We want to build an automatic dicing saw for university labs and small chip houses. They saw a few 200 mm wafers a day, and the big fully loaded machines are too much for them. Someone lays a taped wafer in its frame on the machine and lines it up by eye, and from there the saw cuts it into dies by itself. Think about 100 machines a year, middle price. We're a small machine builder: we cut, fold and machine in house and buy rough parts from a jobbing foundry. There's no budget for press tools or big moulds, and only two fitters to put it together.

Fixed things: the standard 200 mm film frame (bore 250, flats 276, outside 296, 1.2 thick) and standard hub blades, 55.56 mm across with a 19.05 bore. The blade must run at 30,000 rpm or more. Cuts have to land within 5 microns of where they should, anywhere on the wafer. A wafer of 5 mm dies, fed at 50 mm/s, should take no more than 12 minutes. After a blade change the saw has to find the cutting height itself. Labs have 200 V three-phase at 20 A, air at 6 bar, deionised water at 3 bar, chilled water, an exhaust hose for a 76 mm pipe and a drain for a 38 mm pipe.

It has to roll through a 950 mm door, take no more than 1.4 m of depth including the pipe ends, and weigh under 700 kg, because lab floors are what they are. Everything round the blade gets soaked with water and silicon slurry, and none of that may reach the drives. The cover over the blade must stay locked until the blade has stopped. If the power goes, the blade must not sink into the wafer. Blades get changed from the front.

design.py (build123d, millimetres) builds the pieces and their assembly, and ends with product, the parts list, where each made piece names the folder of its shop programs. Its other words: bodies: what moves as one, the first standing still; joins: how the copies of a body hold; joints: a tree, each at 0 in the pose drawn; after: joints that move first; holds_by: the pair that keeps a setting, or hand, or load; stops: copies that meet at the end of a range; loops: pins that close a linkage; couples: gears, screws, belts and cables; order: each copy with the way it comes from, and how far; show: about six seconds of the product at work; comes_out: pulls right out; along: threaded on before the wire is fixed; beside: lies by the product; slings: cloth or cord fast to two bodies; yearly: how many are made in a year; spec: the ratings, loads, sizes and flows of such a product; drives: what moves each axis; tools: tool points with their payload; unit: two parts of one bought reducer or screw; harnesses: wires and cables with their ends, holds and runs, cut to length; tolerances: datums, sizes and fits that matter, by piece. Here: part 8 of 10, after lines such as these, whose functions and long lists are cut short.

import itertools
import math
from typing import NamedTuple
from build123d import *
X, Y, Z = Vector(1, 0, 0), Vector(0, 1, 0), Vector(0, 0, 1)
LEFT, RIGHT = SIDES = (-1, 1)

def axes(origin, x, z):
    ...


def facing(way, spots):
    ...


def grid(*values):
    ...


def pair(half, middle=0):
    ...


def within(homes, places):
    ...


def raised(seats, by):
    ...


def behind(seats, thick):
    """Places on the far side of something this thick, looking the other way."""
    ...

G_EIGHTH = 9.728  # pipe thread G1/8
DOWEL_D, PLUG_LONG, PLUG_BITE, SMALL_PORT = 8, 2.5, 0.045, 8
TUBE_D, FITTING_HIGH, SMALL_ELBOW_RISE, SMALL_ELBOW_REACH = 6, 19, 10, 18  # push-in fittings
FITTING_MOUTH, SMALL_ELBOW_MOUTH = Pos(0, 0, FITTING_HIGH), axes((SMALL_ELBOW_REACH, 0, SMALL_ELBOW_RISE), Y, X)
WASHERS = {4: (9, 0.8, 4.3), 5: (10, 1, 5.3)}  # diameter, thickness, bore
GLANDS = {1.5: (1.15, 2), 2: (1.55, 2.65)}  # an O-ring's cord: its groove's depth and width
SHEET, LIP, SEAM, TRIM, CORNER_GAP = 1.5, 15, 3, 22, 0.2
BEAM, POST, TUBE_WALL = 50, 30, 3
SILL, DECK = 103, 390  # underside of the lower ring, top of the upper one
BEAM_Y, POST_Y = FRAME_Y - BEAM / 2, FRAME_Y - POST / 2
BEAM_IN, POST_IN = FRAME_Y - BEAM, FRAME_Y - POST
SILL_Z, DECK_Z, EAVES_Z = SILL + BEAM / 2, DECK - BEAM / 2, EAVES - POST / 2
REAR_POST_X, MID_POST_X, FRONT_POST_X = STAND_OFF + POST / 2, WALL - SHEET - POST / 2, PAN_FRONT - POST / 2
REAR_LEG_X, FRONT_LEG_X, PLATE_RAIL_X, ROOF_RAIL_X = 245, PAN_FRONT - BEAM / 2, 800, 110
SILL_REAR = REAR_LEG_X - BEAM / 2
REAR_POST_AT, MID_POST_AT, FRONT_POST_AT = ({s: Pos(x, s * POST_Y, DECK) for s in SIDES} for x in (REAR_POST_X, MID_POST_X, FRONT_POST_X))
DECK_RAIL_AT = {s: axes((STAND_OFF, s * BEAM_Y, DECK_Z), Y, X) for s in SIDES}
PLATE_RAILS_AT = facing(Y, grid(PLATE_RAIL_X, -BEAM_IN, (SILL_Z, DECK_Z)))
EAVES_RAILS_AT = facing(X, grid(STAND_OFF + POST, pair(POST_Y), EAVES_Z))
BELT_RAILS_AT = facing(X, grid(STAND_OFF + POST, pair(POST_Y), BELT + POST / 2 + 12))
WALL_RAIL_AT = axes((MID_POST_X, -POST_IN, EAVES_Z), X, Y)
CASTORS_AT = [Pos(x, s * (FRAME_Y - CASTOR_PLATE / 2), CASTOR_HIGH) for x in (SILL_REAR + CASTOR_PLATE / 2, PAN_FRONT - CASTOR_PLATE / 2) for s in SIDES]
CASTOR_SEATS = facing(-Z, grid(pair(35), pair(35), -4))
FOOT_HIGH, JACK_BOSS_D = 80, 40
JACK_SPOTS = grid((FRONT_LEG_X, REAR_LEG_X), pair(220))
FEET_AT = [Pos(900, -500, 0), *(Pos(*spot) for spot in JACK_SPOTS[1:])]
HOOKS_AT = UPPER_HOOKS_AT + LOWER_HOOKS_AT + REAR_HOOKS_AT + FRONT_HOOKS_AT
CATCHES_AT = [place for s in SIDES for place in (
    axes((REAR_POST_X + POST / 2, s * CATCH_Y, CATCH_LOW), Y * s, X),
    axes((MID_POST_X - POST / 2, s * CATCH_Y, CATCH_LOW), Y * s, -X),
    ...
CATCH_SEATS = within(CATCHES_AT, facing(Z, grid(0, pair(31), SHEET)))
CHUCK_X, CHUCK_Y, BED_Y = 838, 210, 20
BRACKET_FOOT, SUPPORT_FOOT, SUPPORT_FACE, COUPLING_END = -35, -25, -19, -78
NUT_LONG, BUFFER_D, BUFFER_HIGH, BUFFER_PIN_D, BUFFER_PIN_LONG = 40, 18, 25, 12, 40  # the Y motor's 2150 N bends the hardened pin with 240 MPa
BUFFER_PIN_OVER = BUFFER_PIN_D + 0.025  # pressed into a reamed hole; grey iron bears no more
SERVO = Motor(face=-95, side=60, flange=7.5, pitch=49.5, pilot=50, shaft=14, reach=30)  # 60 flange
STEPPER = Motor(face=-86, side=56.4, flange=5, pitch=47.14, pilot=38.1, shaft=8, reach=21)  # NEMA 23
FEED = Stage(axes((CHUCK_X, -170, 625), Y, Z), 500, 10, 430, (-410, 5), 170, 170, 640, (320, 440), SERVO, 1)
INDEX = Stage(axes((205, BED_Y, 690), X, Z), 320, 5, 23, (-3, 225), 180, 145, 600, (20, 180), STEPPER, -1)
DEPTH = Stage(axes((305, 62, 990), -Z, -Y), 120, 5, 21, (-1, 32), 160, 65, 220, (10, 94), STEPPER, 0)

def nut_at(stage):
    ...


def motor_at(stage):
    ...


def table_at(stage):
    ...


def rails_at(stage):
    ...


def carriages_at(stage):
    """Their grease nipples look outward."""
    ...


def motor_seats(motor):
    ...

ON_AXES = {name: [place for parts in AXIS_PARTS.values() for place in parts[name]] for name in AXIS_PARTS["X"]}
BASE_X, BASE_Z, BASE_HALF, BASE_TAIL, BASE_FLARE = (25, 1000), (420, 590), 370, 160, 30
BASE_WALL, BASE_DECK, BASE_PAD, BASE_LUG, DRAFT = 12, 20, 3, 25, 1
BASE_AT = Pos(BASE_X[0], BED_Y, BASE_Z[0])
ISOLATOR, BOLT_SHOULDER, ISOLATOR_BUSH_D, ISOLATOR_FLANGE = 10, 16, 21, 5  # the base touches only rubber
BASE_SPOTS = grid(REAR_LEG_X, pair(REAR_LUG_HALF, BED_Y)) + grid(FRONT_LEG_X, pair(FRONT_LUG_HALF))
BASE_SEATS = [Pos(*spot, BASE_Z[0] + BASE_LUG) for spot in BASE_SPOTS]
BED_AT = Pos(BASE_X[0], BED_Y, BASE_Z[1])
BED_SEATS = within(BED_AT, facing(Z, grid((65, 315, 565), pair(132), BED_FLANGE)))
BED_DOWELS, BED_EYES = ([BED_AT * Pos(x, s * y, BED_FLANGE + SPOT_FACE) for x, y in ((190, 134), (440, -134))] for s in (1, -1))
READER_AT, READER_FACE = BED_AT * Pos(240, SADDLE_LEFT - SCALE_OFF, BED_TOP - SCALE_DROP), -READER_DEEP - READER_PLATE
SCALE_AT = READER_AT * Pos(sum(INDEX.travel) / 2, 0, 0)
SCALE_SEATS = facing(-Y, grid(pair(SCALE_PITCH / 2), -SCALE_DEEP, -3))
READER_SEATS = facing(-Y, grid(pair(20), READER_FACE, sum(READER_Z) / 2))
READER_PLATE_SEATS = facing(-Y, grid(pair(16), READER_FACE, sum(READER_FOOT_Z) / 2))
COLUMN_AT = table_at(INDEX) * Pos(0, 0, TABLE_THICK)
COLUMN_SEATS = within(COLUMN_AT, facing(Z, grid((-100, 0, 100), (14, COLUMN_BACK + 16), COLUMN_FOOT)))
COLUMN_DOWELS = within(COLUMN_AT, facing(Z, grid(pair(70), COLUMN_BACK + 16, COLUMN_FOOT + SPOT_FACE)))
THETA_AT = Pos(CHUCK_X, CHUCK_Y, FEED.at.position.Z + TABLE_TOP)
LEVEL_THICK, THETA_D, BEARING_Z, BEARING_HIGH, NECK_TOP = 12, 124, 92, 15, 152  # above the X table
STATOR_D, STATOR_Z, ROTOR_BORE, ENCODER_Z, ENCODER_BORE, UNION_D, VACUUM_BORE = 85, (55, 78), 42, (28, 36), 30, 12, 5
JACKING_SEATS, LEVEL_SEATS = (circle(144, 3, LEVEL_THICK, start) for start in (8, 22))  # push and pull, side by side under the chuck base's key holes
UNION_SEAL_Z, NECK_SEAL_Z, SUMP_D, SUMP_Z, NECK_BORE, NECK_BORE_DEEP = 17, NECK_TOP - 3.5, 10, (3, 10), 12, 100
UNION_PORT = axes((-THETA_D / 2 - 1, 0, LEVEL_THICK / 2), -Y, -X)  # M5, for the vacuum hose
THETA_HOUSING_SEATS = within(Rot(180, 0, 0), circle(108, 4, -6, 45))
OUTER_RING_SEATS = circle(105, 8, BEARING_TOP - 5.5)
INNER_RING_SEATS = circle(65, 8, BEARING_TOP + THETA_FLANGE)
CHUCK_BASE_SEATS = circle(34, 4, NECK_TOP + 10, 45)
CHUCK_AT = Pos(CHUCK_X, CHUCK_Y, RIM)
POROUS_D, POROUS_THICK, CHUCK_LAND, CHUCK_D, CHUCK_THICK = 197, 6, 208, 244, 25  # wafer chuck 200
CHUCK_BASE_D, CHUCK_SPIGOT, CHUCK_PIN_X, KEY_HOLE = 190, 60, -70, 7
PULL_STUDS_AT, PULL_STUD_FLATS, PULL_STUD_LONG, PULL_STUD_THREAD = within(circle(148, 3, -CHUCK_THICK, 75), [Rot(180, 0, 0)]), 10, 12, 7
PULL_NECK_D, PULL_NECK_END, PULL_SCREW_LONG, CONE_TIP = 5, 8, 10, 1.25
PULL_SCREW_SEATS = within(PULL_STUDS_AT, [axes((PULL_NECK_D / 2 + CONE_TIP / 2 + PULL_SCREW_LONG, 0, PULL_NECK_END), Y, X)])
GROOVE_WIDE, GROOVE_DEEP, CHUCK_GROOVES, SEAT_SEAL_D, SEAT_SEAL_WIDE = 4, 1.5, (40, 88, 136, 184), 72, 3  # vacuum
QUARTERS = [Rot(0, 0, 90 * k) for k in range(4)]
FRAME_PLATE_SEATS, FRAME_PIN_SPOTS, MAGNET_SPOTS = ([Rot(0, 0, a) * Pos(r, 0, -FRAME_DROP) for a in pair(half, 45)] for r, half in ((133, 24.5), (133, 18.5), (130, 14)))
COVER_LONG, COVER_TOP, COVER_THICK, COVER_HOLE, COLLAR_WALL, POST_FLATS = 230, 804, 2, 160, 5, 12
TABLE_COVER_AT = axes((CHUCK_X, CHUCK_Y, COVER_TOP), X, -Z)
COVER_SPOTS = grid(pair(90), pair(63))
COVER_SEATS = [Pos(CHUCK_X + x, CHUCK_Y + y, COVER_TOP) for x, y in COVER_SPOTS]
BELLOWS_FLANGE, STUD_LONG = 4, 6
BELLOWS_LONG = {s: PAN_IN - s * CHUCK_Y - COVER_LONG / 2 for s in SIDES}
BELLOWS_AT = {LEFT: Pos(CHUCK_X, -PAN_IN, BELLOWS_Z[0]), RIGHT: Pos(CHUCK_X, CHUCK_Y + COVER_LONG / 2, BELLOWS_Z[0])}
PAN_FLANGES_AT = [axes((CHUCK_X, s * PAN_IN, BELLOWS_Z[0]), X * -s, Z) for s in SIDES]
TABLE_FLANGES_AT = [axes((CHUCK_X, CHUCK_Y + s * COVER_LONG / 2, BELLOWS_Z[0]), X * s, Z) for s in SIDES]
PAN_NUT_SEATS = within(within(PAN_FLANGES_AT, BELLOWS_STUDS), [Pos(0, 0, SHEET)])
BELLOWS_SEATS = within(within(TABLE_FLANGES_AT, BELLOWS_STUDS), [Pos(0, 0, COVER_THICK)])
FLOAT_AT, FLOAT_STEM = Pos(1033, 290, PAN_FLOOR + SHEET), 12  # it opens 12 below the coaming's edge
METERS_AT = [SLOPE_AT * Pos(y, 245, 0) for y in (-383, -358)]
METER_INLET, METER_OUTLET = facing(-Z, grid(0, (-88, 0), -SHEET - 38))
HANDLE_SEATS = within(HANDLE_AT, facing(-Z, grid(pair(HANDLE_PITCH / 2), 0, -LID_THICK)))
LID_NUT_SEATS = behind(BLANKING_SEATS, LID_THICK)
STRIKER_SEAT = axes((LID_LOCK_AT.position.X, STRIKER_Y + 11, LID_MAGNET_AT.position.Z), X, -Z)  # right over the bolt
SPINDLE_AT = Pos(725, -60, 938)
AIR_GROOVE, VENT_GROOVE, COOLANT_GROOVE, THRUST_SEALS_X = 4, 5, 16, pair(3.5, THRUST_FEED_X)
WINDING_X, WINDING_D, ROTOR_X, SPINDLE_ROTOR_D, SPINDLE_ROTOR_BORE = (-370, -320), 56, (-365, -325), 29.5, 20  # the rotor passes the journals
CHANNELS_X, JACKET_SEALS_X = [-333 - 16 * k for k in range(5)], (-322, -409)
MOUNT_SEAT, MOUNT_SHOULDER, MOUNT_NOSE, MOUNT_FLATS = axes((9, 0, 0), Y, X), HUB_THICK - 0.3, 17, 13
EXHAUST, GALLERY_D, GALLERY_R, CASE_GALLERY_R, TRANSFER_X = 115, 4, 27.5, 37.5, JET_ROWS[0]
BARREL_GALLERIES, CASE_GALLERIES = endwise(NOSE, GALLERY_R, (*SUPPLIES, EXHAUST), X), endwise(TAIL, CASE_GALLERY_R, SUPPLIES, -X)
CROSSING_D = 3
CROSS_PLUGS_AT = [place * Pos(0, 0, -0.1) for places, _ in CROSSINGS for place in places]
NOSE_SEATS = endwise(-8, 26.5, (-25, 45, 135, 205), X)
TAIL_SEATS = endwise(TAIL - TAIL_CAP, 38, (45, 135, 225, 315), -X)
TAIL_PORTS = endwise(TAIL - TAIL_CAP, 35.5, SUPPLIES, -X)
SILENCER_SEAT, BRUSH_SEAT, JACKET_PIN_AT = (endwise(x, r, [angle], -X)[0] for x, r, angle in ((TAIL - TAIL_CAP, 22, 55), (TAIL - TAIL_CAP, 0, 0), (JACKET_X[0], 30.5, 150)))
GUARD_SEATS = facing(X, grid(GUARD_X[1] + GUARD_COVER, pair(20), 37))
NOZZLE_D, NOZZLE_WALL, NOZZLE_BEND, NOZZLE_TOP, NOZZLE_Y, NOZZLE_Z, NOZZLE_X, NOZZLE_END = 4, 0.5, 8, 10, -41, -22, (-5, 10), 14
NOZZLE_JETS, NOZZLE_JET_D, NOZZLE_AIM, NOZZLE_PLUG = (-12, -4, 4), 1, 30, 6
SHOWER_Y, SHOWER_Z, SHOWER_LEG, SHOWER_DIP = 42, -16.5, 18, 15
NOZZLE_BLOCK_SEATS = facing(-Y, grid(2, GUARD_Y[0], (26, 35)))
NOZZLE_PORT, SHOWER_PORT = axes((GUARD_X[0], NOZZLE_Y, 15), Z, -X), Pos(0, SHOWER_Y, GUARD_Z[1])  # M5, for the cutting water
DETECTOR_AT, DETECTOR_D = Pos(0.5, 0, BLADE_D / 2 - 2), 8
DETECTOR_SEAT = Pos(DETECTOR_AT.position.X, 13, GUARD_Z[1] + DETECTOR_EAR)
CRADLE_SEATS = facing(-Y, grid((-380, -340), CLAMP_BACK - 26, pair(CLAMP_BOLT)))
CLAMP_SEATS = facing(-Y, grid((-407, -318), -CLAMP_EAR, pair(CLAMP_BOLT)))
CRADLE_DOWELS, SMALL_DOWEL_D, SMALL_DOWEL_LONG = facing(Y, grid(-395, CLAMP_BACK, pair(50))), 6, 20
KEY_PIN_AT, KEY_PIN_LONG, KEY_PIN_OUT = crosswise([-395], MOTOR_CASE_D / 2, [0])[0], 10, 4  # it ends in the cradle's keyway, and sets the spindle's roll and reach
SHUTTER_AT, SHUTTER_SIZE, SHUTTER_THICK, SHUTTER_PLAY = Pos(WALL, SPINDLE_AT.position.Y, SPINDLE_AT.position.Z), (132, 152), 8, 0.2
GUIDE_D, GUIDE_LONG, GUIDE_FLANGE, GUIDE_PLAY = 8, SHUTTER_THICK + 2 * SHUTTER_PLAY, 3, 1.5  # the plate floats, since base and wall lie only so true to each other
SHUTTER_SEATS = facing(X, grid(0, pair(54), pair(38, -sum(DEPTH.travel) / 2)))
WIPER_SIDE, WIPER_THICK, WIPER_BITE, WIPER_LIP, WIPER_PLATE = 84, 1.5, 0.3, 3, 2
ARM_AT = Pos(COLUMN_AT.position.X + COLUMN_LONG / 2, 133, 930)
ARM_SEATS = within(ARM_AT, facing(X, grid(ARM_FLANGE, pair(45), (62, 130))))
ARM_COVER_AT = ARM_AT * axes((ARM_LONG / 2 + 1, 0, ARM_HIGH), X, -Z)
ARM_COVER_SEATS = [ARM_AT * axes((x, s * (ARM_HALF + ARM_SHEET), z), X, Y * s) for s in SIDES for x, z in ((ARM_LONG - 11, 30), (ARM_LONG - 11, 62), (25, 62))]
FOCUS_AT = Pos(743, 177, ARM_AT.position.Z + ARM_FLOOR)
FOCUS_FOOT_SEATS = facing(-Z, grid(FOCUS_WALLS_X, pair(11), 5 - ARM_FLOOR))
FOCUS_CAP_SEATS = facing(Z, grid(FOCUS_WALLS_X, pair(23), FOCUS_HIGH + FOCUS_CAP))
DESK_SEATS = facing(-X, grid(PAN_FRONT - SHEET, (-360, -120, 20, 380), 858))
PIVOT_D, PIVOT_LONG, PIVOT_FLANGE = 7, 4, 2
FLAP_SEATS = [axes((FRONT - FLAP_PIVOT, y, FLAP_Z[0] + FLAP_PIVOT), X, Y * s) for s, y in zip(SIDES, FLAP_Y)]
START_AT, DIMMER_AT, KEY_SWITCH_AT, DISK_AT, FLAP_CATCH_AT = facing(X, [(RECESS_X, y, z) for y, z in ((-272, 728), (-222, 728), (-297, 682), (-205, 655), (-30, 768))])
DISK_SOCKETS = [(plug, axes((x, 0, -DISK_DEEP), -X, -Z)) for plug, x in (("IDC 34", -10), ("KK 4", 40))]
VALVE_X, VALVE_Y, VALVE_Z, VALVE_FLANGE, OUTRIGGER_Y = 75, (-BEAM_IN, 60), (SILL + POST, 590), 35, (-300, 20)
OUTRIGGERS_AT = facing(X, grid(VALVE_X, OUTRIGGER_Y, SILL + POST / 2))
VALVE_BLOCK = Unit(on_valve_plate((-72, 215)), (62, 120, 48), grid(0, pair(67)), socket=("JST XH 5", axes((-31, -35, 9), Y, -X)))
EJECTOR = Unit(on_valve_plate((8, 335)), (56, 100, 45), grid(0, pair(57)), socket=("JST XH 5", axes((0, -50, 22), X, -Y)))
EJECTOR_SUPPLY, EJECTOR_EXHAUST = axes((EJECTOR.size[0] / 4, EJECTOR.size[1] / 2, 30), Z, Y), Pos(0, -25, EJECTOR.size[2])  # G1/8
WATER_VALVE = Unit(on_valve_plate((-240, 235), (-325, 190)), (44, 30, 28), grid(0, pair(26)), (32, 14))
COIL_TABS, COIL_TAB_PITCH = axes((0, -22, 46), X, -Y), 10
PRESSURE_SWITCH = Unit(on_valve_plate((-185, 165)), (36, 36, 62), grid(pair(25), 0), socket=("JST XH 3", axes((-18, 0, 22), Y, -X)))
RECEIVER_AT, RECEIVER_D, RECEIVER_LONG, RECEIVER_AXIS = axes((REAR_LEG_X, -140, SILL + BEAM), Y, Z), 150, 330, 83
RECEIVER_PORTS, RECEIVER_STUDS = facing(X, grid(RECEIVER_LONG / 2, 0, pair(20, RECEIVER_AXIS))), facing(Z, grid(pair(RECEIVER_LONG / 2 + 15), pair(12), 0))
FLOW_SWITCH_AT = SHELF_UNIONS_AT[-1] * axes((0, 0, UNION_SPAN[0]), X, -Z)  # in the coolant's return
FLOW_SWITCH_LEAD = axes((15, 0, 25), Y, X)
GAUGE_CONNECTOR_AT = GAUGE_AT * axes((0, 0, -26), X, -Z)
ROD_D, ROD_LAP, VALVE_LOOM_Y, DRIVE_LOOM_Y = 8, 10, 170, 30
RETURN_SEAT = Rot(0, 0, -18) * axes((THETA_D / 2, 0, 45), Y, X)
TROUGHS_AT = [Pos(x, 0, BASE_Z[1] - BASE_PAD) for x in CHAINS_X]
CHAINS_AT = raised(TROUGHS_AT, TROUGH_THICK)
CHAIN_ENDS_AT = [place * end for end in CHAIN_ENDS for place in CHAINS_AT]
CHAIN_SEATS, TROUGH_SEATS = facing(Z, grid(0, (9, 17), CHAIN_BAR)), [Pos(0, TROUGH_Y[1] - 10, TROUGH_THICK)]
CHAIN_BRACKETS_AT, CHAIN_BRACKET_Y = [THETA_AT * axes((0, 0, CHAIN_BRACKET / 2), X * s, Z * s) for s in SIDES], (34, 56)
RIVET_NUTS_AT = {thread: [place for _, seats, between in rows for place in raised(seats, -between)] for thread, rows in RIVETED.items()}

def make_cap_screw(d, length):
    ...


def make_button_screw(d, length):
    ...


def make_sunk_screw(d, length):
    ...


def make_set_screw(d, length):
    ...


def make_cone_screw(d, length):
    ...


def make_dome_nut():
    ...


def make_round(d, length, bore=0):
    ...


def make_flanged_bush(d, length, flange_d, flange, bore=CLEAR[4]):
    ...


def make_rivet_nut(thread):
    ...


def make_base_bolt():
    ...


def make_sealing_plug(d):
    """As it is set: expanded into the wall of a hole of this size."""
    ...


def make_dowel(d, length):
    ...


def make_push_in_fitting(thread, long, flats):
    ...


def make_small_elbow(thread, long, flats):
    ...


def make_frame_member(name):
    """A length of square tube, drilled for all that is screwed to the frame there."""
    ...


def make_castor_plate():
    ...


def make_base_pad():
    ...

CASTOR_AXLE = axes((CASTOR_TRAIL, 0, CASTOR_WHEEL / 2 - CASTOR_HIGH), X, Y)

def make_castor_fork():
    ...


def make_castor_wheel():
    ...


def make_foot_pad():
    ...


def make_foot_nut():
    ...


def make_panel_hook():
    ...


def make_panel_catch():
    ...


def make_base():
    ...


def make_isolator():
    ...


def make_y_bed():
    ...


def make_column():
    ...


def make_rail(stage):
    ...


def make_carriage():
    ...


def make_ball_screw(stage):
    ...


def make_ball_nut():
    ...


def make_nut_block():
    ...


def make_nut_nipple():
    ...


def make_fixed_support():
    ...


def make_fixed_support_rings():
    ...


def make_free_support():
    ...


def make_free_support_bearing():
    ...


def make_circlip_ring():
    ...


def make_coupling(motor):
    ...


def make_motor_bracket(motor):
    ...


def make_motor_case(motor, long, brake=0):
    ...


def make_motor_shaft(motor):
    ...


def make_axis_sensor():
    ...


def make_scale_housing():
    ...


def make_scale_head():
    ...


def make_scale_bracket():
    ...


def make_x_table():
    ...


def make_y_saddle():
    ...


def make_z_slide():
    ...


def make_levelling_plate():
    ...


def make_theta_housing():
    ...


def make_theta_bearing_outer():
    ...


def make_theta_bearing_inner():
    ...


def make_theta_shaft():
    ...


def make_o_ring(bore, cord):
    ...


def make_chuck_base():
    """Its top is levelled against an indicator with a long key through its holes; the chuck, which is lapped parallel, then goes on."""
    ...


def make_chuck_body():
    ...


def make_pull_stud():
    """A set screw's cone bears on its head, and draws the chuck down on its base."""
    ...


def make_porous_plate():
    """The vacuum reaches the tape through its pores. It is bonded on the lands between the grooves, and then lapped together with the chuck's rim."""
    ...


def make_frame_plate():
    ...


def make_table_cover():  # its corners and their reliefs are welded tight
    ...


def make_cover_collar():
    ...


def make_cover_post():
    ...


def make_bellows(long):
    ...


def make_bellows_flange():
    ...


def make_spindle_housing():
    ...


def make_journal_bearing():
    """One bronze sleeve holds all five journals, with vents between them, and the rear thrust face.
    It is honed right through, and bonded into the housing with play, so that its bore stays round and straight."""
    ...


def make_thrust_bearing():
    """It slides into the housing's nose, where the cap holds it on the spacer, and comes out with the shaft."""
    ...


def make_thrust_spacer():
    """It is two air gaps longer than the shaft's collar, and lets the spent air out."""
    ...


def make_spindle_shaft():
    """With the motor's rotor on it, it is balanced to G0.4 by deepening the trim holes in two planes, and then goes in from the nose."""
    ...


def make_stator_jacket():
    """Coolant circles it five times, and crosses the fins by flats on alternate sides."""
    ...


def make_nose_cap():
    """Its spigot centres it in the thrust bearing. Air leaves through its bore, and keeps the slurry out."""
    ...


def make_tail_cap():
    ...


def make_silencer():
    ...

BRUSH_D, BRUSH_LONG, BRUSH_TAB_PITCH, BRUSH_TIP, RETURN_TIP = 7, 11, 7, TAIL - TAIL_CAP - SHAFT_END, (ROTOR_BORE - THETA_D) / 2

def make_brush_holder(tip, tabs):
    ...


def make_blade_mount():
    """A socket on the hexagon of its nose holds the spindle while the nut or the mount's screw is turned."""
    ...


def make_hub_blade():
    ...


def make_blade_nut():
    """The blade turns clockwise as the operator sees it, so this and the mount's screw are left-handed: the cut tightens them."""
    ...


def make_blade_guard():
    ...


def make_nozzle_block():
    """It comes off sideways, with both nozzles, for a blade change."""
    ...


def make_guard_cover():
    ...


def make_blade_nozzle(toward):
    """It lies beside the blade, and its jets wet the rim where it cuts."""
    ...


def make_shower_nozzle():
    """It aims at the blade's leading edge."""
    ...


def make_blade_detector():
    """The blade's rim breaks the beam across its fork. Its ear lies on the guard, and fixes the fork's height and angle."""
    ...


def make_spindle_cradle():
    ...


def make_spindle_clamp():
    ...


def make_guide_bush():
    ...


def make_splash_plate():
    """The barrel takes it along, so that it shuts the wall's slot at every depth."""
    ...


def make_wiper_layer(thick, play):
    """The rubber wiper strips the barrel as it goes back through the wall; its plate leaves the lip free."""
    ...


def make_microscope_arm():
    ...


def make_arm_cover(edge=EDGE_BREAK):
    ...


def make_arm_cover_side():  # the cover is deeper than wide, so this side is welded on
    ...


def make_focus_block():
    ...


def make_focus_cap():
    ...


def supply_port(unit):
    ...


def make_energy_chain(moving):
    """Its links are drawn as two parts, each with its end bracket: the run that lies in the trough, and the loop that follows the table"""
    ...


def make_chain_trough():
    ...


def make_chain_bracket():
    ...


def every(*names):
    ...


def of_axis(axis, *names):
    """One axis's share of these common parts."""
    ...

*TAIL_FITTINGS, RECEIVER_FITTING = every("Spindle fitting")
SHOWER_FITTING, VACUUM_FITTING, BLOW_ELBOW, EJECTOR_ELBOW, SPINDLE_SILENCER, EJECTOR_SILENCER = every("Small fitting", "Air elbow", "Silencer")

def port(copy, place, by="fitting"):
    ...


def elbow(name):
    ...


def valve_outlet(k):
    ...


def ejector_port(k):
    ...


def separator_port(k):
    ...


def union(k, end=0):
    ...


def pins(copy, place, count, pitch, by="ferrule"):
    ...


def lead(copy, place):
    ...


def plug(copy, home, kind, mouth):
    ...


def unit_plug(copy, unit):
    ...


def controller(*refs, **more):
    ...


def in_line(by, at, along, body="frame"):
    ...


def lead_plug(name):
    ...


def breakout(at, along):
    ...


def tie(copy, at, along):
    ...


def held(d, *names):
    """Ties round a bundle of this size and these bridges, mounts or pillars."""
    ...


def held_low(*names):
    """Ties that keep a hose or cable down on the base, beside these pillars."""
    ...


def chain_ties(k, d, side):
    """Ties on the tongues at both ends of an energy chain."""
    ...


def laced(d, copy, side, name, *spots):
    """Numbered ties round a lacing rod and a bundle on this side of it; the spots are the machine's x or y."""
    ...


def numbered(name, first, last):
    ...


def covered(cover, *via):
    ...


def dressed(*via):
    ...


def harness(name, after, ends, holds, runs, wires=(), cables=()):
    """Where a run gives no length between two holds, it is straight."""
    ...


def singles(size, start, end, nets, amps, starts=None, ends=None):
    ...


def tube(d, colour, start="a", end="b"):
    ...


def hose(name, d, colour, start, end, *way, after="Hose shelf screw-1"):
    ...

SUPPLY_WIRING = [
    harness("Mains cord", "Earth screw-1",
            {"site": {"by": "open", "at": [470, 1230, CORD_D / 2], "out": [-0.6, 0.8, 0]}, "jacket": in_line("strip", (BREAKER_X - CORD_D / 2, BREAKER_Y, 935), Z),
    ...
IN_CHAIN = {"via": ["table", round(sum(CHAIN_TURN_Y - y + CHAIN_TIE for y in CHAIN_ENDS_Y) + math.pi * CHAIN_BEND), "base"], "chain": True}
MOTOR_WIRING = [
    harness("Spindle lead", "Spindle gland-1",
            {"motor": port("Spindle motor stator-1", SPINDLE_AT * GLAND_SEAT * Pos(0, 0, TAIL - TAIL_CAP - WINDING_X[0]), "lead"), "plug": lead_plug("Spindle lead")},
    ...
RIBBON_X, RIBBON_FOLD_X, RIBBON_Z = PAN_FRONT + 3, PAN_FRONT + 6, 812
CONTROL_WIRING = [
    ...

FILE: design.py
    harness("Valve loom", "Console screw-1",
            {**controller("J8"), "block": unit_plug("Valve block-1", VALVE_BLOCK), "ejector": unit_plug("Vacuum ejector-1", EJECTOR), "switch": unit_plug("Pressure switch-1", PRESSURE_SWITCH),
             **{end: pins(copy, place * COIL_TABS, 2, COIL_TAB_PITCH, "spade 6.3") for end, copy, place in zip(("blade", "shower"), every("Water valve"), WATER_VALVE.places)},
             "flow": lead("Flow switch-1", FLOW_SWITCH_AT * FLOW_SWITCH_LEAD), "float": lead("Float switch-1", behind([FLOAT_AT], FLOAT_STEM)[0]), "plug": lead_plug("Valve loom"),
             "air plus": in_line("splice", (VALVE_X - 8, 49, 250), -Z), "water plus": in_line("splice", (VALVE_X - 8, 49, 275), -Z)},
            {**held(8, "valve drop", "valve rail", "valves 1"), **laced(8, "Deck rod-1", -Y, "rod", 760, 640, 520, 400, 285), **held(5, *numbered("valves", 2, 5)), **held(4, "flow 1", "flow 2")},
            [covered("braid", "J8", 195, [1045, 190, 630], "valve drop", 144, [1060, VALVE_LOOM_Y, 430], "valve rail", 280, *numbered("rod", 1, 5), 294, [120, 95, 395], [62, 66, 365], "valves 1"),
             covered("sleeve", "float", 265, [1030, 260, 660], [1026, 185, 600], "valve drop"), ["plug", 110, "valve drop"],
             ["valves 1", 85, "ejector"], ["valves 1", "water plus", "air plus", "valves 2", 100, "valves 3", 118, [60, -72, 146], "valves 4", 109, [62, -185, 140], "valves 5"],
             ["valves 2", 110, "block"], ["valves 4", 50, "switch"], ["valves 5", 95, [45, -255, 160], "blade"], ["valves 5", 130, [40, -305, 130], "shower"],
             covered("sleeve", "flow", 90, [138, 310, 362], "flow 1", 150, "flow 2", 148, [58, 66, 385], "valves 1")],
            [*(["+24V", f"{splice}.1", pin, "AWG22 red", amps] for splice, amps, ends in (("air plus", 0.5, ("J8.1", "block.1", "switch.1", "ejector.1")), ("water plus", 0.5, ("float.2", "blade.1", "shower.1")))
               for pin in ends),
             ["+24V", "J8.8", "float.1", "AWG22 red", 0.5], ["BRUSH_TEST", "J8.3", "plug.1", "AWG22 pink", 0.005],
             *singles("AWG22", "J8", "block", ("BLOW_AIR", "SPINDLE_AIR", "EJECTOR_AIR"), 0.1, range(4, 7), range(3, 6)),
             ["GND", "J8.7", "switch.2", "AWG22 blue", 0.02], ["AIR_GOOD", "switch.3", "flow.1", "AWG22 white", 0.02], ["PRESSURE", "flow.2", "J8.2", "AWG22 black", 0.02],
             *singles("AWG22", "J8", "ejector", ("GND", "VACUUM", "EJECTOR", "VENT"), 0.1, (14, 9, 10, 13), range(2, 6)),
             ["BLADE_WATER", "J8.11", "blade.2", "AWG22 violet", 0.25], ["SHOWER_WATER", "J8.12", "shower.2", "AWG22 green", 0.25]]),
    harness("Key cable", "Console screw-1", {**controller("J16"), "keys": {"board": "Key board-1", "ref": "J1"}}, {},
            [covered("sleeve", "J16", 175, [1095, 195, 805], "keys")], singles("AWG26", "J16", "keys", ("+3V3", "GND", "SCL", "SDA", "KEY_DOWN"), 0.01)),
    harness("Disk ribbon", "Console screw-1", {"J17": {**controller("J17")["J17"], "exit": [0, 0, 1]}, "drive": {**plug("Disk drive-1", DISK_AT, *DISK_SOCKETS[0]), "exit": [0, 0, 1]}},
            {"tape": {"by": "tape", "on": "Drain pan-1", "at": [RIBBON_X, -100, RIBBON_Z], "along": [0, -1, 0], "row": [0, 0, 1]}},
            [dressed("J17", 226, [1111, 72, RIBBON_Z], [1111, 20, RIBBON_Z], [RIBBON_X, -60, RIBBON_Z], "tape", 308, [RIBBON_FOLD_X, -215, RIBBON_Z], [RIBBON_FOLD_X, -215, 715], [1006, -215, 695], "drive")],
            cables=[{"kind": "ribbon 34-way", "from": "J17", "to": "drive", "amps": 0.01}]),
    harness("Disk supply", "Console screw-1", {**controller("J18"), "drive": plug("Disk drive-1", DISK_AT, *DISK_SOCKETS[1])}, held(3, "disk", "disk top"),
            [covered("twisted", "J18", 130, "disk", 196, [1105, -160, 700], "disk top", 95, [992, -166, 672], "drive")], singles("AWG22", "J18", "drive", ("+5V", "GND"), 0.4)),
]

HOSES = [
    hose("Air to filter", 8, "blue", elbow("stop valve"), elbow("filter in"), 58),
    hose("Air to regulator", 8, "brown", elbow("filter out"), elbow("regulator in"), 245, [40, -228, 340], [42, -200, 280], [50, -166, 300]),
    hose("Air to valve block", 8, "blue", elbow("regulator out"), port("Valve block-1", VALVE_BLOCK.places[0] * supply_port(VALVE_BLOCK)), 44),
    hose("Air to pressure switch", 6, "black", valve_outlet(5), port("Pressure switch-1", PRESSURE_SWITCH.places[0] * Pos(0, 13, PRESSURE_SWITCH.size[2])), 170, [-35, -135, 205]),
    hose("Air to ejector", 6, "brown", valve_outlet(6), port(EJECTOR_ELBOW, EJECTOR.places[0] * EJECTOR_SUPPLY * SMALL_ELBOW_MOUTH), 205, [-24, -45, 290], [-22, -18, 370]),
    hose("Air to receiver", 6, "clear", valve_outlet(4), port("Check valve-1", RECEIVER_AT * RECEIVER_PORTS[0] * FITTING_MOUTH), 455, [-8, -30, 225], [30, 75, 180], [130, 115, 190], [225, 100, 212]),
    hose("Spindle air", 6, "clear", port(RECEIVER_FITTING, RECEIVER_AT * RECEIVER_PORTS[1] * FITTING_MOUTH), union(1), 445, [215, 150, 235], [100, 280, 250]),
    hose("Blow-off air", 6, "clear", valve_outlet(2), union(2), 620, [-8, -30, 195], [32, 70, 150], [50, 195, 115], [68, 310, 190]),
    hose("Separator outlet", 6, "blue", ejector_port(0), separator_port(0), 115, [-15, -8, 361]),
    hose("Chuck vacuum", 6, "blue", separator_port(1), union(0), 515, [-35, -20, 375], [-25, 60, 340], [20, 150, 275], [60, 260, 290]),
    harness("Table vacuum", "Hose shelf screw-1", {"a": port(VACUUM_FITTING, THETA_AT * UNION_PORT * FITTING_MOUTH), "b": union(0, 1)},
            chain_ties(0, TUBE_D, -1) | held_low("deck 4", *numbered("vacuum", 1, 4)),
            [["a", 68, [722, 214, 693], "table"], IN_CHAIN,
             ["base", 215, [710, 10, 595], [687, -12, 592], [663, 15, 591], "deck 4", 135, [658, 195, 591], *numbered("vacuum", 1, 4), 305, [120, 228, 595], [75, 262, 540], "b"]], cables=[tube(TUBE_D, "blue")]),
    harness("Cutting water", "Hood screw-1",
            {"blade valve": elbow("blade valve"), "shower valve": elbow("shower valve"),
             "blade meter": port("Flow meter-1", METERS_AT[0] * METER_INLET), "shower meter": port("Flow meter-2", METERS_AT[1] * METER_INLET),
             "ejector": ejector_port(1), "gauge": port("Gauge connector-1", GAUGE_CONNECTOR_AT * Pos(0, 0, 26))},
            {"valves": breakout((2, -245, 400), Z), "post": tie("Left rear post-1", (REAR_POST_X, 8 - POST_IN, 690), Z),
             "rear": tie("Belt rail-1", (220, 8 - POST_IN, BELT_RAILS_AT[0].position.Z), X), **held(16, "water"), "meters": breakout((820, -360, 1070), X)},
            [["blade valve", 170, [30, -265, 320], "valves"], ["shower valve", 255, [-5, -270, 215], [-5, -240, 320], "valves"],
             ["valves", 345, [-8, -262, 500], [0, -335, 610], "post", 310, [70, -355, 810], "rear"],
             covered("grey spiral", "rear", 505, [330, -292, 950], [380, -292, 1080], "water", 370, [630, -345, 1108], [690, -345, 1102], "meters"),
             ["meters", 200, "blade meter"], ["meters", 195, "shower meter"],
             ["ejector", 325, [-25, -50, 350], [-25, -190, 330], "valves"], ["meters", 195, "gauge"]],
            cables=[tube(8, "brown", "blade valve", "blade meter"), tube(8, "brown", "shower valve", "shower meter"), tube(TUBE_D, "black", "ejector", "gauge")]),
    hose("Blade meter outlet", TUBE_D, "clear", port("Flow meter-1", METERS_AT[0] * METER_OUTLET), union(5, 0), 285, [850, -365, 1125], after="Hood gland nut-1"),
    hose("Shower meter outlet", TUBE_D, "clear", port("Flow meter-2", METERS_AT[1] * METER_OUTLET), union(6, 0), 200, [900, -335, 1120], after="Hood gland nut-1"),
    hose("Blade water", TUBE_D, "clear", union(5, 1), port("Nozzle elbow-1", SPINDLE_AT * NOZZLE_PORT * SMALL_ELBOW_MOUTH), 260, [750, -130, 1080], after="Hood screw-1"),
    hose("Shower water", TUBE_D, "clear", union(6, 1), port(SHOWER_FITTING, SPINDLE_AT * SHOWER_PORT * FITTING_MOUTH), 335, [795, -70, 1105], after="Hood screw-1"),
]
HARNESSES = SUPPLY_WIRING + MOTOR_WIRING + CONTROL_WIRING + HOSES

AXES = (("X", FEED, "frame", "x table"), ("Y", INDEX, "frame", "y carriage"), ("Z", DEPTH, "y carriage", "z slide"))


def riding(axis):
    """What travels with an axis's table."""
    return every(f"{axis} carriage", f"{axis} ball nut") + of_axis(axis, "Carriage screw", "Nut block", "Nut screw", "Nut block screw", "Nut nipple")


def turning(axis):
    """What turns with its screw."""
    return every(f"{axis} ball screw", f"{axis} coupling", f"{axis} motor shaft") + of_axis(axis, "Fixed support rings", "Free support bearing", "Circlip")


def spindle_limits(datum, face, band, *rounds):
    """A spindle piece's length between two faces, each given by its x and a radius, and the fits of its round faces."""
    return {"datums": [[*datum, 0]], "features": [{"at": [*face, 0], "place": band / 2}, *rounds]}


def on_washers(seats, thread=4):
    return raised(seats, WASHERS[thread][1])


def copies(piece, places):
    return [place * piece for place in places]


if __name__ == "__main__":
    assembly = Compound(children=[
        *copies(make_frame_member("Sill rail"), facing(X, grid(SILL_REAR, pair(BEAM_Y), SILL_Z))),  # Sill rail
        *copies(make_frame_member("Cross rail"), facing(Y, grid((REAR_LEG_X, FRONT_LEG_X), -BEAM_IN, (SILL_Z, DECK_Z)))),  # Cross rail
        *copies(make_frame_member("Plate rail"), PLATE_RAILS_AT),  # Plate rail
        *copies(make_frame_member("Leg"), facing(Z, grid((REAR_LEG_X, MID_POST_X, FRONT_LEG_X), pair(BEAM_Y), SILL + BEAM))),  # Leg
        DECK_RAIL_AT[LEFT] * make_frame_member("Left deck rail"),  # Left deck rail-1
        DECK_RAIL_AT[RIGHT] * make_frame_member("Right deck rail"),  # Right deck rail-1
        REAR_POST_AT[LEFT] * make_frame_member("Left rear post"),  # Left rear post-1
        REAR_POST_AT[RIGHT] * make_frame_member("Right rear post"),  # Right rear post-1
        MID_POST_AT[LEFT] * make_frame_member("Left middle post"),  # Left middle post-1
        MID_POST_AT[RIGHT] * make_frame_member("Right middle post"),  # Right middle post-1
        FRONT_POST_AT[LEFT] * make_frame_member("Left front post"),  # Left front post-1
        FRONT_POST_AT[RIGHT] * make_frame_member("Right front post"),  # Right front post-1
        *copies(make_frame_member("Belt rail"), BELT_RAILS_AT),  # Belt rail
        *copies(make_frame_member("Eaves rail"), EAVES_RAILS_AT),  # Eaves rail
        WALL_RAIL_AT * make_frame_member("Wall rail"),  # Wall rail-1
        axes((ROOF_RAIL_X, -POST_IN, EAVES_Z), X, Y) * make_frame_member("Roof rail"),  # Roof rail-1
        *copies(make_frame_member("Outrigger"), OUTRIGGERS_AT),  # Outrigger
        *copies(make_castor_plate(), CASTORS_AT),  # Castor plate
        *copies(make_round(JACK_BOSS_D, SILL - FOOT_HIGH), [Pos(*spot, FOOT_HIGH) for spot in JACK_SPOTS]),  # Jack boss
        *copies(make_base_pad(), [Pos(*spot, DECK) for spot in BASE_SPOTS]),  # Base pad
        *copies(make_panel_hook(), HOOKS_AT),  # Panel hook
        *copies(make_rivet_nut(4), RIVET_NUTS_AT[4]),  # Small rivet nut
        *copies(make_rivet_nut(5), RIVET_NUTS_AT[5]),  # Rivet nut
        *copies(make_castor_fork(), CASTORS_AT),  # Castor fork
        *copies(make_castor_wheel(), within(CASTORS_AT, [CASTOR_AXLE])),  # Castor wheel
        *copies(make_cap_screw(8, 12), within(CASTORS_AT, CASTOR_SEATS)),  # Castor screw
        *copies(make_foot_pad(), FEET_AT),  # Foot pad
        *copies(make_foot_nut(), within(FEET_AT, [Pos(0, 0, 50)])),  # Foot nut
        *copies(make_panel_catch(), CATCHES_AT),  # Panel catch
        *copies(make_button_screw(3, 6), CATCH_SEATS),  # Catch screw

        *copies(make_isolator(), [Pos(*spot, BASE_Z[0] - ISOLATOR) for spot in BASE_SPOTS]),  # Isolator
        BASE_AT * make_base(),  # Base-1
        *copies(make_flanged_bush(ISOLATOR_BUSH_D, BASE_LUG, 28, ISOLATOR_FLANGE, BOLT_SHOULDER), raised(BASE_SEATS, -BASE_LUG)),  # Isolator bush
        *copies(make_base_bolt(), raised(BASE_SEATS, -BASE_LUG - ISOLATOR)),  # Base bolt
        BED_AT * make_y_bed(),  # Y bed-1
        *copies(make_cap_screw(10, 45), BED_SEATS),  # Y bed bolt
        *copies(make_dowel(DOWEL_D, 45), within(BED_DOWELS, [Pos(0, 0, -45)])),  # Bed dowel

        *copies(make_rail(FEED), rails_at(FEED)),  # X rail
        *copies(make_carriage(), carriages_at(FEED)),  # X carriage
        FEED.at * make_ball_screw(FEED),  # X ball screw-1
        nut_at(FEED) * make_ball_nut(),  # X ball nut-1
        FEED.at * make_motor_bracket(SERVO),  # X motor bracket-1
        FEED.at * Pos(COUPLING_END, 0, 0) * make_coupling(SERVO),  # X coupling-1
        motor_at(FEED) * make_motor_case(SERVO, 80),  # X motor case-1
        motor_at(FEED) * make_motor_shaft(SERVO),  # X motor shaft-1
        *copies(make_cap_screw(5, 16), within(motor_at(FEED), motor_seats(SERVO))),  # X motor screw
        table_at(FEED) * make_x_table(),  # X table-1
        *copies(make_chain_trough(), TROUGHS_AT),  # Chain trough
        *copies(make_chain_bracket(), CHAIN_BRACKETS_AT),  # Chain bracket
        *copies(make_energy_chain(moving=False), CHAINS_AT),  # Energy chain run
        *copies(make_energy_chain(moving=True), CHAINS_AT),  # Energy chain loop
        *copies(make_sunk_screw(3, 10), within(CHAIN_ENDS_AT, CHAIN_SEATS) + within(TROUGHS_AT, TROUGH_SEATS)),  # Chain screw

        *copies(make_rail(INDEX), rails_at(INDEX)),  # Y rail
        *copies(make_carriage(), carriages_at(INDEX)),  # Y carriage
        INDEX.at * make_ball_screw(INDEX),  # Y ball screw-1
        nut_at(INDEX) * make_ball_nut(),  # Y ball nut-1
        INDEX.at * make_motor_bracket(STEPPER),  # Y motor bracket-1
        INDEX.at * Pos(COUPLING_END, 0, 0) * make_coupling(STEPPER),  # Y coupling-1
        motor_at(INDEX) * make_motor_case(STEPPER, 76),  # Y motor case-1
        motor_at(INDEX) * make_motor_shaft(STEPPER),  # Y motor shaft-1
        *copies(make_cap_screw(5, 12), within(motor_at(INDEX), motor_seats(STEPPER))),  # Y motor screw
        table_at(INDEX) * make_y_saddle(),  # Y saddle-1
        READER_AT * make_scale_bracket(),  # Scale bracket-1
        *copies(make_cap_screw(4, 40), within(READER_AT, READER_PLATE_SEATS)),  # Scale bracket screw
        SCALE_AT * make_scale_housing(),  # Scale housing-1
        READER_AT * make_scale_head(),  # Scale head-1
        *copies(make_cap_screw(4, 25), within(SCALE_AT, SCALE_SEATS) + within(READER_AT, READER_SEATS)),  # Scale screw
        COLUMN_AT * make_column(),  # Column-1
        *copies(make_cap_screw(8, 35), COLUMN_SEATS),  # Column screw
        *copies(make_dowel(DOWEL_D, 35), within(COLUMN_DOWELS, [Pos(0, 0, -35)])),  # Column dowel

        *copies(make_rail(DEPTH), rails_at(DEPTH)),  # Z rail
        *copies(make_carriage(), carriages_at(DEPTH)),  # Z carriage
        DEPTH.at * make_ball_screw(DEPTH),  # Z ball screw-1
        nut_at(DEPTH) * make_ball_nut(),  # Z ball nut-1
        DEPTH.at * make_motor_bracket(STEPPER),  # Z motor bracket-1
        DEPTH.at * Pos(COUPLING_END, 0, 0) * make_coupling(STEPPER),  # Z coupling-1
        motor_at(DEPTH) * make_motor_case(STEPPER, 56, brake=38),  # Z motor case-1
        motor_at(DEPTH) * make_motor_shaft(STEPPER),  # Z motor shaft-1
        *copies(make_cap_screw(5, 12), within(motor_at(DEPTH), motor_seats(STEPPER))),  # Z motor screw
        table_at(DEPTH) * make_z_slide(),  # Z slide-1

        *copies(make_cap_screw(5, 20), ON_AXES["Rail screw"]),  # Rail screw
        *copies(make_cap_screw(5, 16), ON_AXES["Carriage screw"]),  # Carriage screw
        *copies(make_cap_screw(5, 20), ON_AXES["Nut screw"]),  # Nut screw
        *copies(make_nut_block(), ON_AXES["Nut block"]),  # Nut block
        *copies(make_cap_screw(5, 20), ON_AXES["Nut block screw"]),  # Nut block screw

        *copies(make_nut_nipple(), ON_AXES["Nut nipple"]),  # Nut nipple
        *copies(make_cap_screw(6, 25), ON_AXES["Bracket screw"]),  # Bracket screw
        *copies(make_fixed_support(), ON_AXES["Fixed support"]),  # Fixed support
        *copies(make_fixed_support_rings(), ON_AXES["Fixed support rings"]),  # Fixed support rings
        *copies(make_cap_screw(4, 20), ON_AXES["Fixed support screw"]),  # Fixed support screw
        *copies(make_free_support(), ON_AXES["Free support"]),  # Free support
        *copies(make_free_support_bearing(), ON_AXES["Free support bearing"]),  # Free support bearing
        *copies(make_circlip_ring(), ON_AXES["Circlip"]),  # Circlip
        *copies(make_cap_screw(6, 45), ON_AXES["Free support screw"]),  # Free support screw
        *copies(make_round(BUFFER_D, BUFFER_HIGH, BUFFER_PIN_OVER + 0.06), ON_AXES["Buffer"]),  # Buffer
        *copies(make_dowel(BUFFER_PIN_OVER, BUFFER_PIN_LONG), ON_AXES["Buffer pin"]),  # Buffer pin
        *copies(make_axis_sensor(), ON_AXES["Axis sensor"]),  # Axis sensor
        *copies(make_cap_screw(3, 12), ON_AXES["Sensor screw"]),  # Sensor screw

        THETA_AT * make_levelling_plate(),  # Levelling plate-1
        *copies(make_cap_screw(6, 25), within(THETA_AT, LEVEL_SEATS)),  # Levelling plate screw
        *copies(make_set_screw(6, LEVEL_THICK), within(THETA_AT, JACKING_SEATS)),  # Jacking screw
        THETA_AT * make_theta_housing(),  # Theta housing-1
        *copies(make_cap_screw(5, 16), within(THETA_AT, THETA_HOUSING_SEATS)),  # Theta housing screw
        THETA_AT * Pos(0, 0, STATOR_Z[0]) * make_round(STATOR_D, STATOR_Z[1] - STATOR_Z[0], 53.4),  # Theta motor stator-1
        THETA_AT * Pos(0, 0, STATOR_Z[0]) * make_round(52.4, STATOR_Z[1] - STATOR_Z[0], ROTOR_BORE),  # Theta motor rotor-1
        THETA_AT * Pos(0, 0, ENCODER_Z[0]) * make_round(79.95, ENCODER_Z[1] - ENCODER_Z[0], 51),  # Theta encoder stator-1
        THETA_AT * Pos(0, 0, ENCODER_Z[0]) * make_round(50, ENCODER_Z[1] - ENCODER_Z[0], ENCODER_BORE),  # Theta encoder rotor-1
        THETA_AT * make_theta_bearing_outer(),  # Theta bearing outer ring-1
        THETA_AT * make_theta_bearing_inner(),  # Theta bearing inner ring-1
        *copies(make_cap_screw(5, 20), within(THETA_AT, OUTER_RING_SEATS + INNER_RING_SEATS)),  # Theta bearing screw
        THETA_AT * make_theta_shaft(),  # Theta shaft-1
        THETA_AT * RETURN_SEAT * make_brush_holder(RETURN_TIP, 1),  # Return brush holder-1
        THETA_AT * RETURN_SEAT * Pos(0, 0, RETURN_TIP) * make_round(BRUSH_D, BRUSH_LONG),  # Return brush-1
        THETA_AT * Pos(0, 0, UNION_SEAL_Z) * make_o_ring(9.5, 1.5),  # Union O-ring-1
        THETA_AT * Pos(0, 0, NECK_SEAL_Z) * make_o_ring(47.5, 1.5),  # Neck O-ring-1
        *copies(make_cover_post(), [THETA_AT * Pos(*spot) for spot in COVER_SPOTS]),  # Cover post
        TABLE_COVER_AT * make_table_cover(),  # Table cover-1
        Pos(CHUCK_X, CHUCK_Y, COVER_TOP) * make_cover_collar(),  # Cover collar-1
        *copies(make_round(*WASHERS[5]), COVER_SEATS),  # Cover washer
        *copies(make_button_screw(5, 10), on_washers(COVER_SEATS, 5)),  # Table cover screw
        BELLOWS_AT[LEFT] * make_bellows(BELLOWS_LONG[LEFT]),  # Left bellows-1
        BELLOWS_AT[RIGHT] * make_bellows(BELLOWS_LONG[RIGHT]),  # Right bellows-1
        *copies(make_bellows_flange(), PAN_FLANGES_AT),  # Bellows pan flange
        *copies(make_bellows_flange(), TABLE_FLANGES_AT),  # Bellows table flange
        *copies(make_button_screw(4, 6), BELLOWS_SEATS),  # Bellows screw
        *copies(make_set_screw(4, 10), within(PAN_NUT_SEATS, [Pos(0, 0, STUD_LONG - SHEET)])),  # Bellows stud
        *copies(make_round(*WASHERS[4]), PAN_NUT_SEATS + DESK_SEATS + LID_NUT_SEATS + HANDLE_SEATS + [STRIKER_SEAT]),  # Sealing washer
        *copies(make_dome_nut(), on_washers(PAN_NUT_SEATS)),  # Bellows dome nut
        THETA_AT * make_chuck_base(),  # Chuck base-1
        *copies(make_cap_screw(5, 20), within(THETA_AT, CHUCK_BASE_SEATS)),  # Chuck base screw
        CHUCK_AT * Pos(CHUCK_PIN_X, 0, -CHUCK_THICK - 8) * make_round(5, 12),  # Chuck pin-1
        CHUCK_AT * make_chuck_body(),  # Chuck body-1
        *copies(make_pull_stud(), within(CHUCK_AT, PULL_STUDS_AT)),  # Pull stud
        *copies(make_cone_screw(5, PULL_SCREW_LONG), within(CHUCK_AT, PULL_SCREW_SEATS)),  # Pull screw
        CHUCK_AT * Pos(0, 0, -CHUCK_THICK - GLANDS[2][0] / 2) * make_o_ring(SEAT_SEAL_D - 2, 2),  # Seat O-ring-1
        CHUCK_AT * Pos(0, 0, -POROUS_THICK) * make_porous_plate(),  # Porous plate-1
        *copies(make_frame_plate(), within(CHUCK_AT, QUARTERS)),  # Frame plate
        *copies(make_sunk_screw(3, 8), within(within(CHUCK_AT, QUARTERS), FRAME_PLATE_SEATS)),  # Frame plate screw
        *copies(make_round(8, 3), within(within(CHUCK_AT * Pos(0, 0, -3), QUARTERS), MAGNET_SPOTS)),  # Frame magnet

        SPINDLE_AT * make_spindle_cradle(),  # Spindle cradle-1
        *copies(make_cap_screw(8, 40), within(SPINDLE_AT, CRADLE_SEATS)),  # Cradle screw
        *copies(make_dowel(SMALL_DOWEL_D, SMALL_DOWEL_LONG), within(SPINDLE_AT, raised(CRADLE_DOWELS, -SMALL_DOWEL_LONG / 2))),  # Cradle dowel
        SPINDLE_AT * make_spindle_clamp(),  # Spindle clamp-1
        *copies(make_cap_screw(8, 35), within(SPINDLE_AT, CLAMP_SEATS)),  # Clamp screw
        SPINDLE_AT * make_spindle_housing(),  # Spindle housing-1
        SPINDLE_AT * KEY_PIN_AT * Pos(0, 0, KEY_PIN_OUT - KEY_PIN_LONG) * make_dowel(SMALL_DOWEL_D, KEY_PIN_LONG),  # Key pin-1
        *copies(make_sealing_plug(GALLERY_D), within(SPINDLE_AT, BARREL_GALLERIES)),  # Gallery plug
        *copies(make_sealing_plug(CROSSING_D), within(SPINDLE_AT, CROSS_PLUGS_AT)),  # Cross plug
        SPINDLE_AT * make_thrust_bearing(),  # Thrust bearing-1
        *copies(make_o_ring(43.5, 1.5), within(SPINDLE_AT, facing(X, grid(THRUST_SEALS_X, 0, 0)))),  # Thrust O-ring
        SPINDLE_AT * make_journal_bearing(),  # Journal bearing-1
        SPINDLE_AT * make_thrust_spacer(),  # Thrust spacer-1
        SPINDLE_AT * make_spindle_shaft(),  # Spindle shaft-1
        SPINDLE_AT * make_stator_jacket(),  # Stator jacket-1
        *copies(make_o_ring(62.5, 2), within(SPINDLE_AT, facing(X, grid(JACKET_SEALS_X, 0, 0)))),  # Jacket O-ring
        SPINDLE_AT * JACKET_PIN_AT * Pos(0, 0, -5) * make_dowel(2, 8),  # Jacket pin-1
        SPINDLE_AT * axes((WINDING_X[0], 0, 0), Y, X) * make_round(WINDING_D, WINDING_X[1] - WINDING_X[0], SPINDLE_ROTOR_D + 0.6),  # Spindle motor stator-1
        SPINDLE_AT * axes((ROTOR_X[0], 0, 0), Y, X) * make_round(SPINDLE_ROTOR_D, ROTOR_X[1] - ROTOR_X[0], SPINDLE_ROTOR_BORE),  # Spindle motor rotor-1
        SPINDLE_AT * make_nose_cap(),  # Nose cap-1
        *copies(make_cap_screw(3, 20), within(SPINDLE_AT, NOSE_SEATS)),  # Nose screw
        SPINDLE_AT * make_tail_cap(),  # Tail cap-1
        *copies(make_cap_screw(4, 25), within(SPINDLE_AT, TAIL_SEATS)),  # Tail screw
        *copies(make_o_ring(4, 1.5), within(SPINDLE_AT, within(CASE_GALLERIES, [Pos(0, 0, GLANDS[1.5][0] / 2)]))),  # Port O-ring
        *copies(make_push_in_fitting(G_EIGHTH, 6, 13), [*within(SPINDLE_AT, TAIL_PORTS), RECEIVER_AT * RECEIVER_PORTS[1]]),  # Spindle fitting
        *copies(make_silencer(), [SPINDLE_AT * SILENCER_SEAT, EJECTOR.places[0] * EJECTOR_EXHAUST]),  # Silencer
        SPINDLE_AT * BRUSH_SEAT * make_brush_holder(BRUSH_TIP, 2),  # Brush holder-1
        SPINDLE_AT * BRUSH_SEAT * Pos(0, 0, BRUSH_TIP) * make_round(BRUSH_D, BRUSH_LONG),  # Contact brush-1
        SPINDLE_AT * make_blade_mount(),  # Blade mount-1
        SPINDLE_AT * MOUNT_SEAT * make_cap_screw(5, 12),  # Mount screw-1
        SPINDLE_AT * make_hub_blade(),  # Hub blade-1
        SPINDLE_AT * make_blade_nut(),  # Blade nut-1
        SPINDLE_AT * make_blade_guard(),  # Blade guard-1
        SPINDLE_AT * make_guard_cover(),  # Guard cover-1
        *copies(make_cap_screw(4, 10), within(SPINDLE_AT, [*GUARD_SEATS, DETECTOR_SEAT])),  # Guard cover screw
        SPINDLE_AT * make_nozzle_block(),  # Nozzle block-1
        *copies(make_cap_screw(4, 25), within(SPINDLE_AT, NOZZLE_BLOCK_SEATS)),  # Nozzle block screw
        SPINDLE_AT * Pos(NOZZLE_X[0], NOZZLE_Y, 0) * make_blade_nozzle(1),  # Blade nozzle-1
        SPINDLE_AT * Pos(NOZZLE_X[1], NOZZLE_Y, 0) * make_blade_nozzle(-1),  # Front blade nozzle-1
        *copies(make_dowel(NOZZLE_D - 2 * NOZZLE_WALL, NOZZLE_PLUG), within(SPINDLE_AT, facing(-Y, grid(NOZZLE_X, NOZZLE_END + NOZZLE_WALL, NOZZLE_Z)))),  # Nozzle plug
        SPINDLE_AT * NOZZLE_PORT * make_small_elbow(5, 4, 8),  # Nozzle elbow-1
        SPINDLE_AT * Pos(0, SHOWER_Y, 0) * make_shower_nozzle(),  # Shower nozzle-1
        *copies(make_push_in_fitting(5, 4, 10), [SPINDLE_AT * SHOWER_PORT, THETA_AT * UNION_PORT]),  # Small fitting
        SPINDLE_AT * DETECTOR_AT * make_blade_detector(),  # Blade detector-1
        SHUTTER_AT * make_splash_plate(),  # Splash plate-1
        SHUTTER_AT * Pos(SHUTTER_THICK, 0, 0) * make_wiper_layer(WIPER_THICK, -WIPER_BITE),  # Wiper-1
        SHUTTER_AT * Pos(SHUTTER_THICK + WIPER_THICK, 0, 0) * make_wiper_layer(WIPER_PLATE, WIPER_LIP),  # Wiper plate-1
        *copies(make_guide_bush(), within(SHUTTER_AT, SHUTTER_SEATS)),  # Guide bush
        *copies(make_button_screw(4, 16), raised(within(SHUTTER_AT, SHUTTER_SEATS), GUIDE_LONG + GUIDE_FLANGE) + raised(FLAP_SEATS, PIVOT_LONG + PIVOT_FLANGE)),  # Guide screw

        ARM_AT * make_microscope_arm(),  # Microscope arm-1
        *copies(make_cap_screw(8, 30), ARM_SEATS),  # Arm screw
        ARM_COVER_AT * make_arm_cover(),  # Arm cover-1
        ARM_COVER_AT * make_arm_cover_side(),  # Arm cover side-1
        *copies(make_button_screw(3, 6), ARM_COVER_SEATS),  # Arm cover screw
        FOCUS_AT * make_focus_block(),  # Focus block-1
        *copies(make_cap_screw(4, 25), within(FOCUS_AT, FOCUS_FOOT_SEATS)),  # Focus block screw
        FOCUS_AT * make_focus_cap(),  # Focus cap-1
        *copies(make_sunk_screw(3, 12), within(FOCUS_AT, FOCUS_CAP_SEATS)),  # Focus cap screw
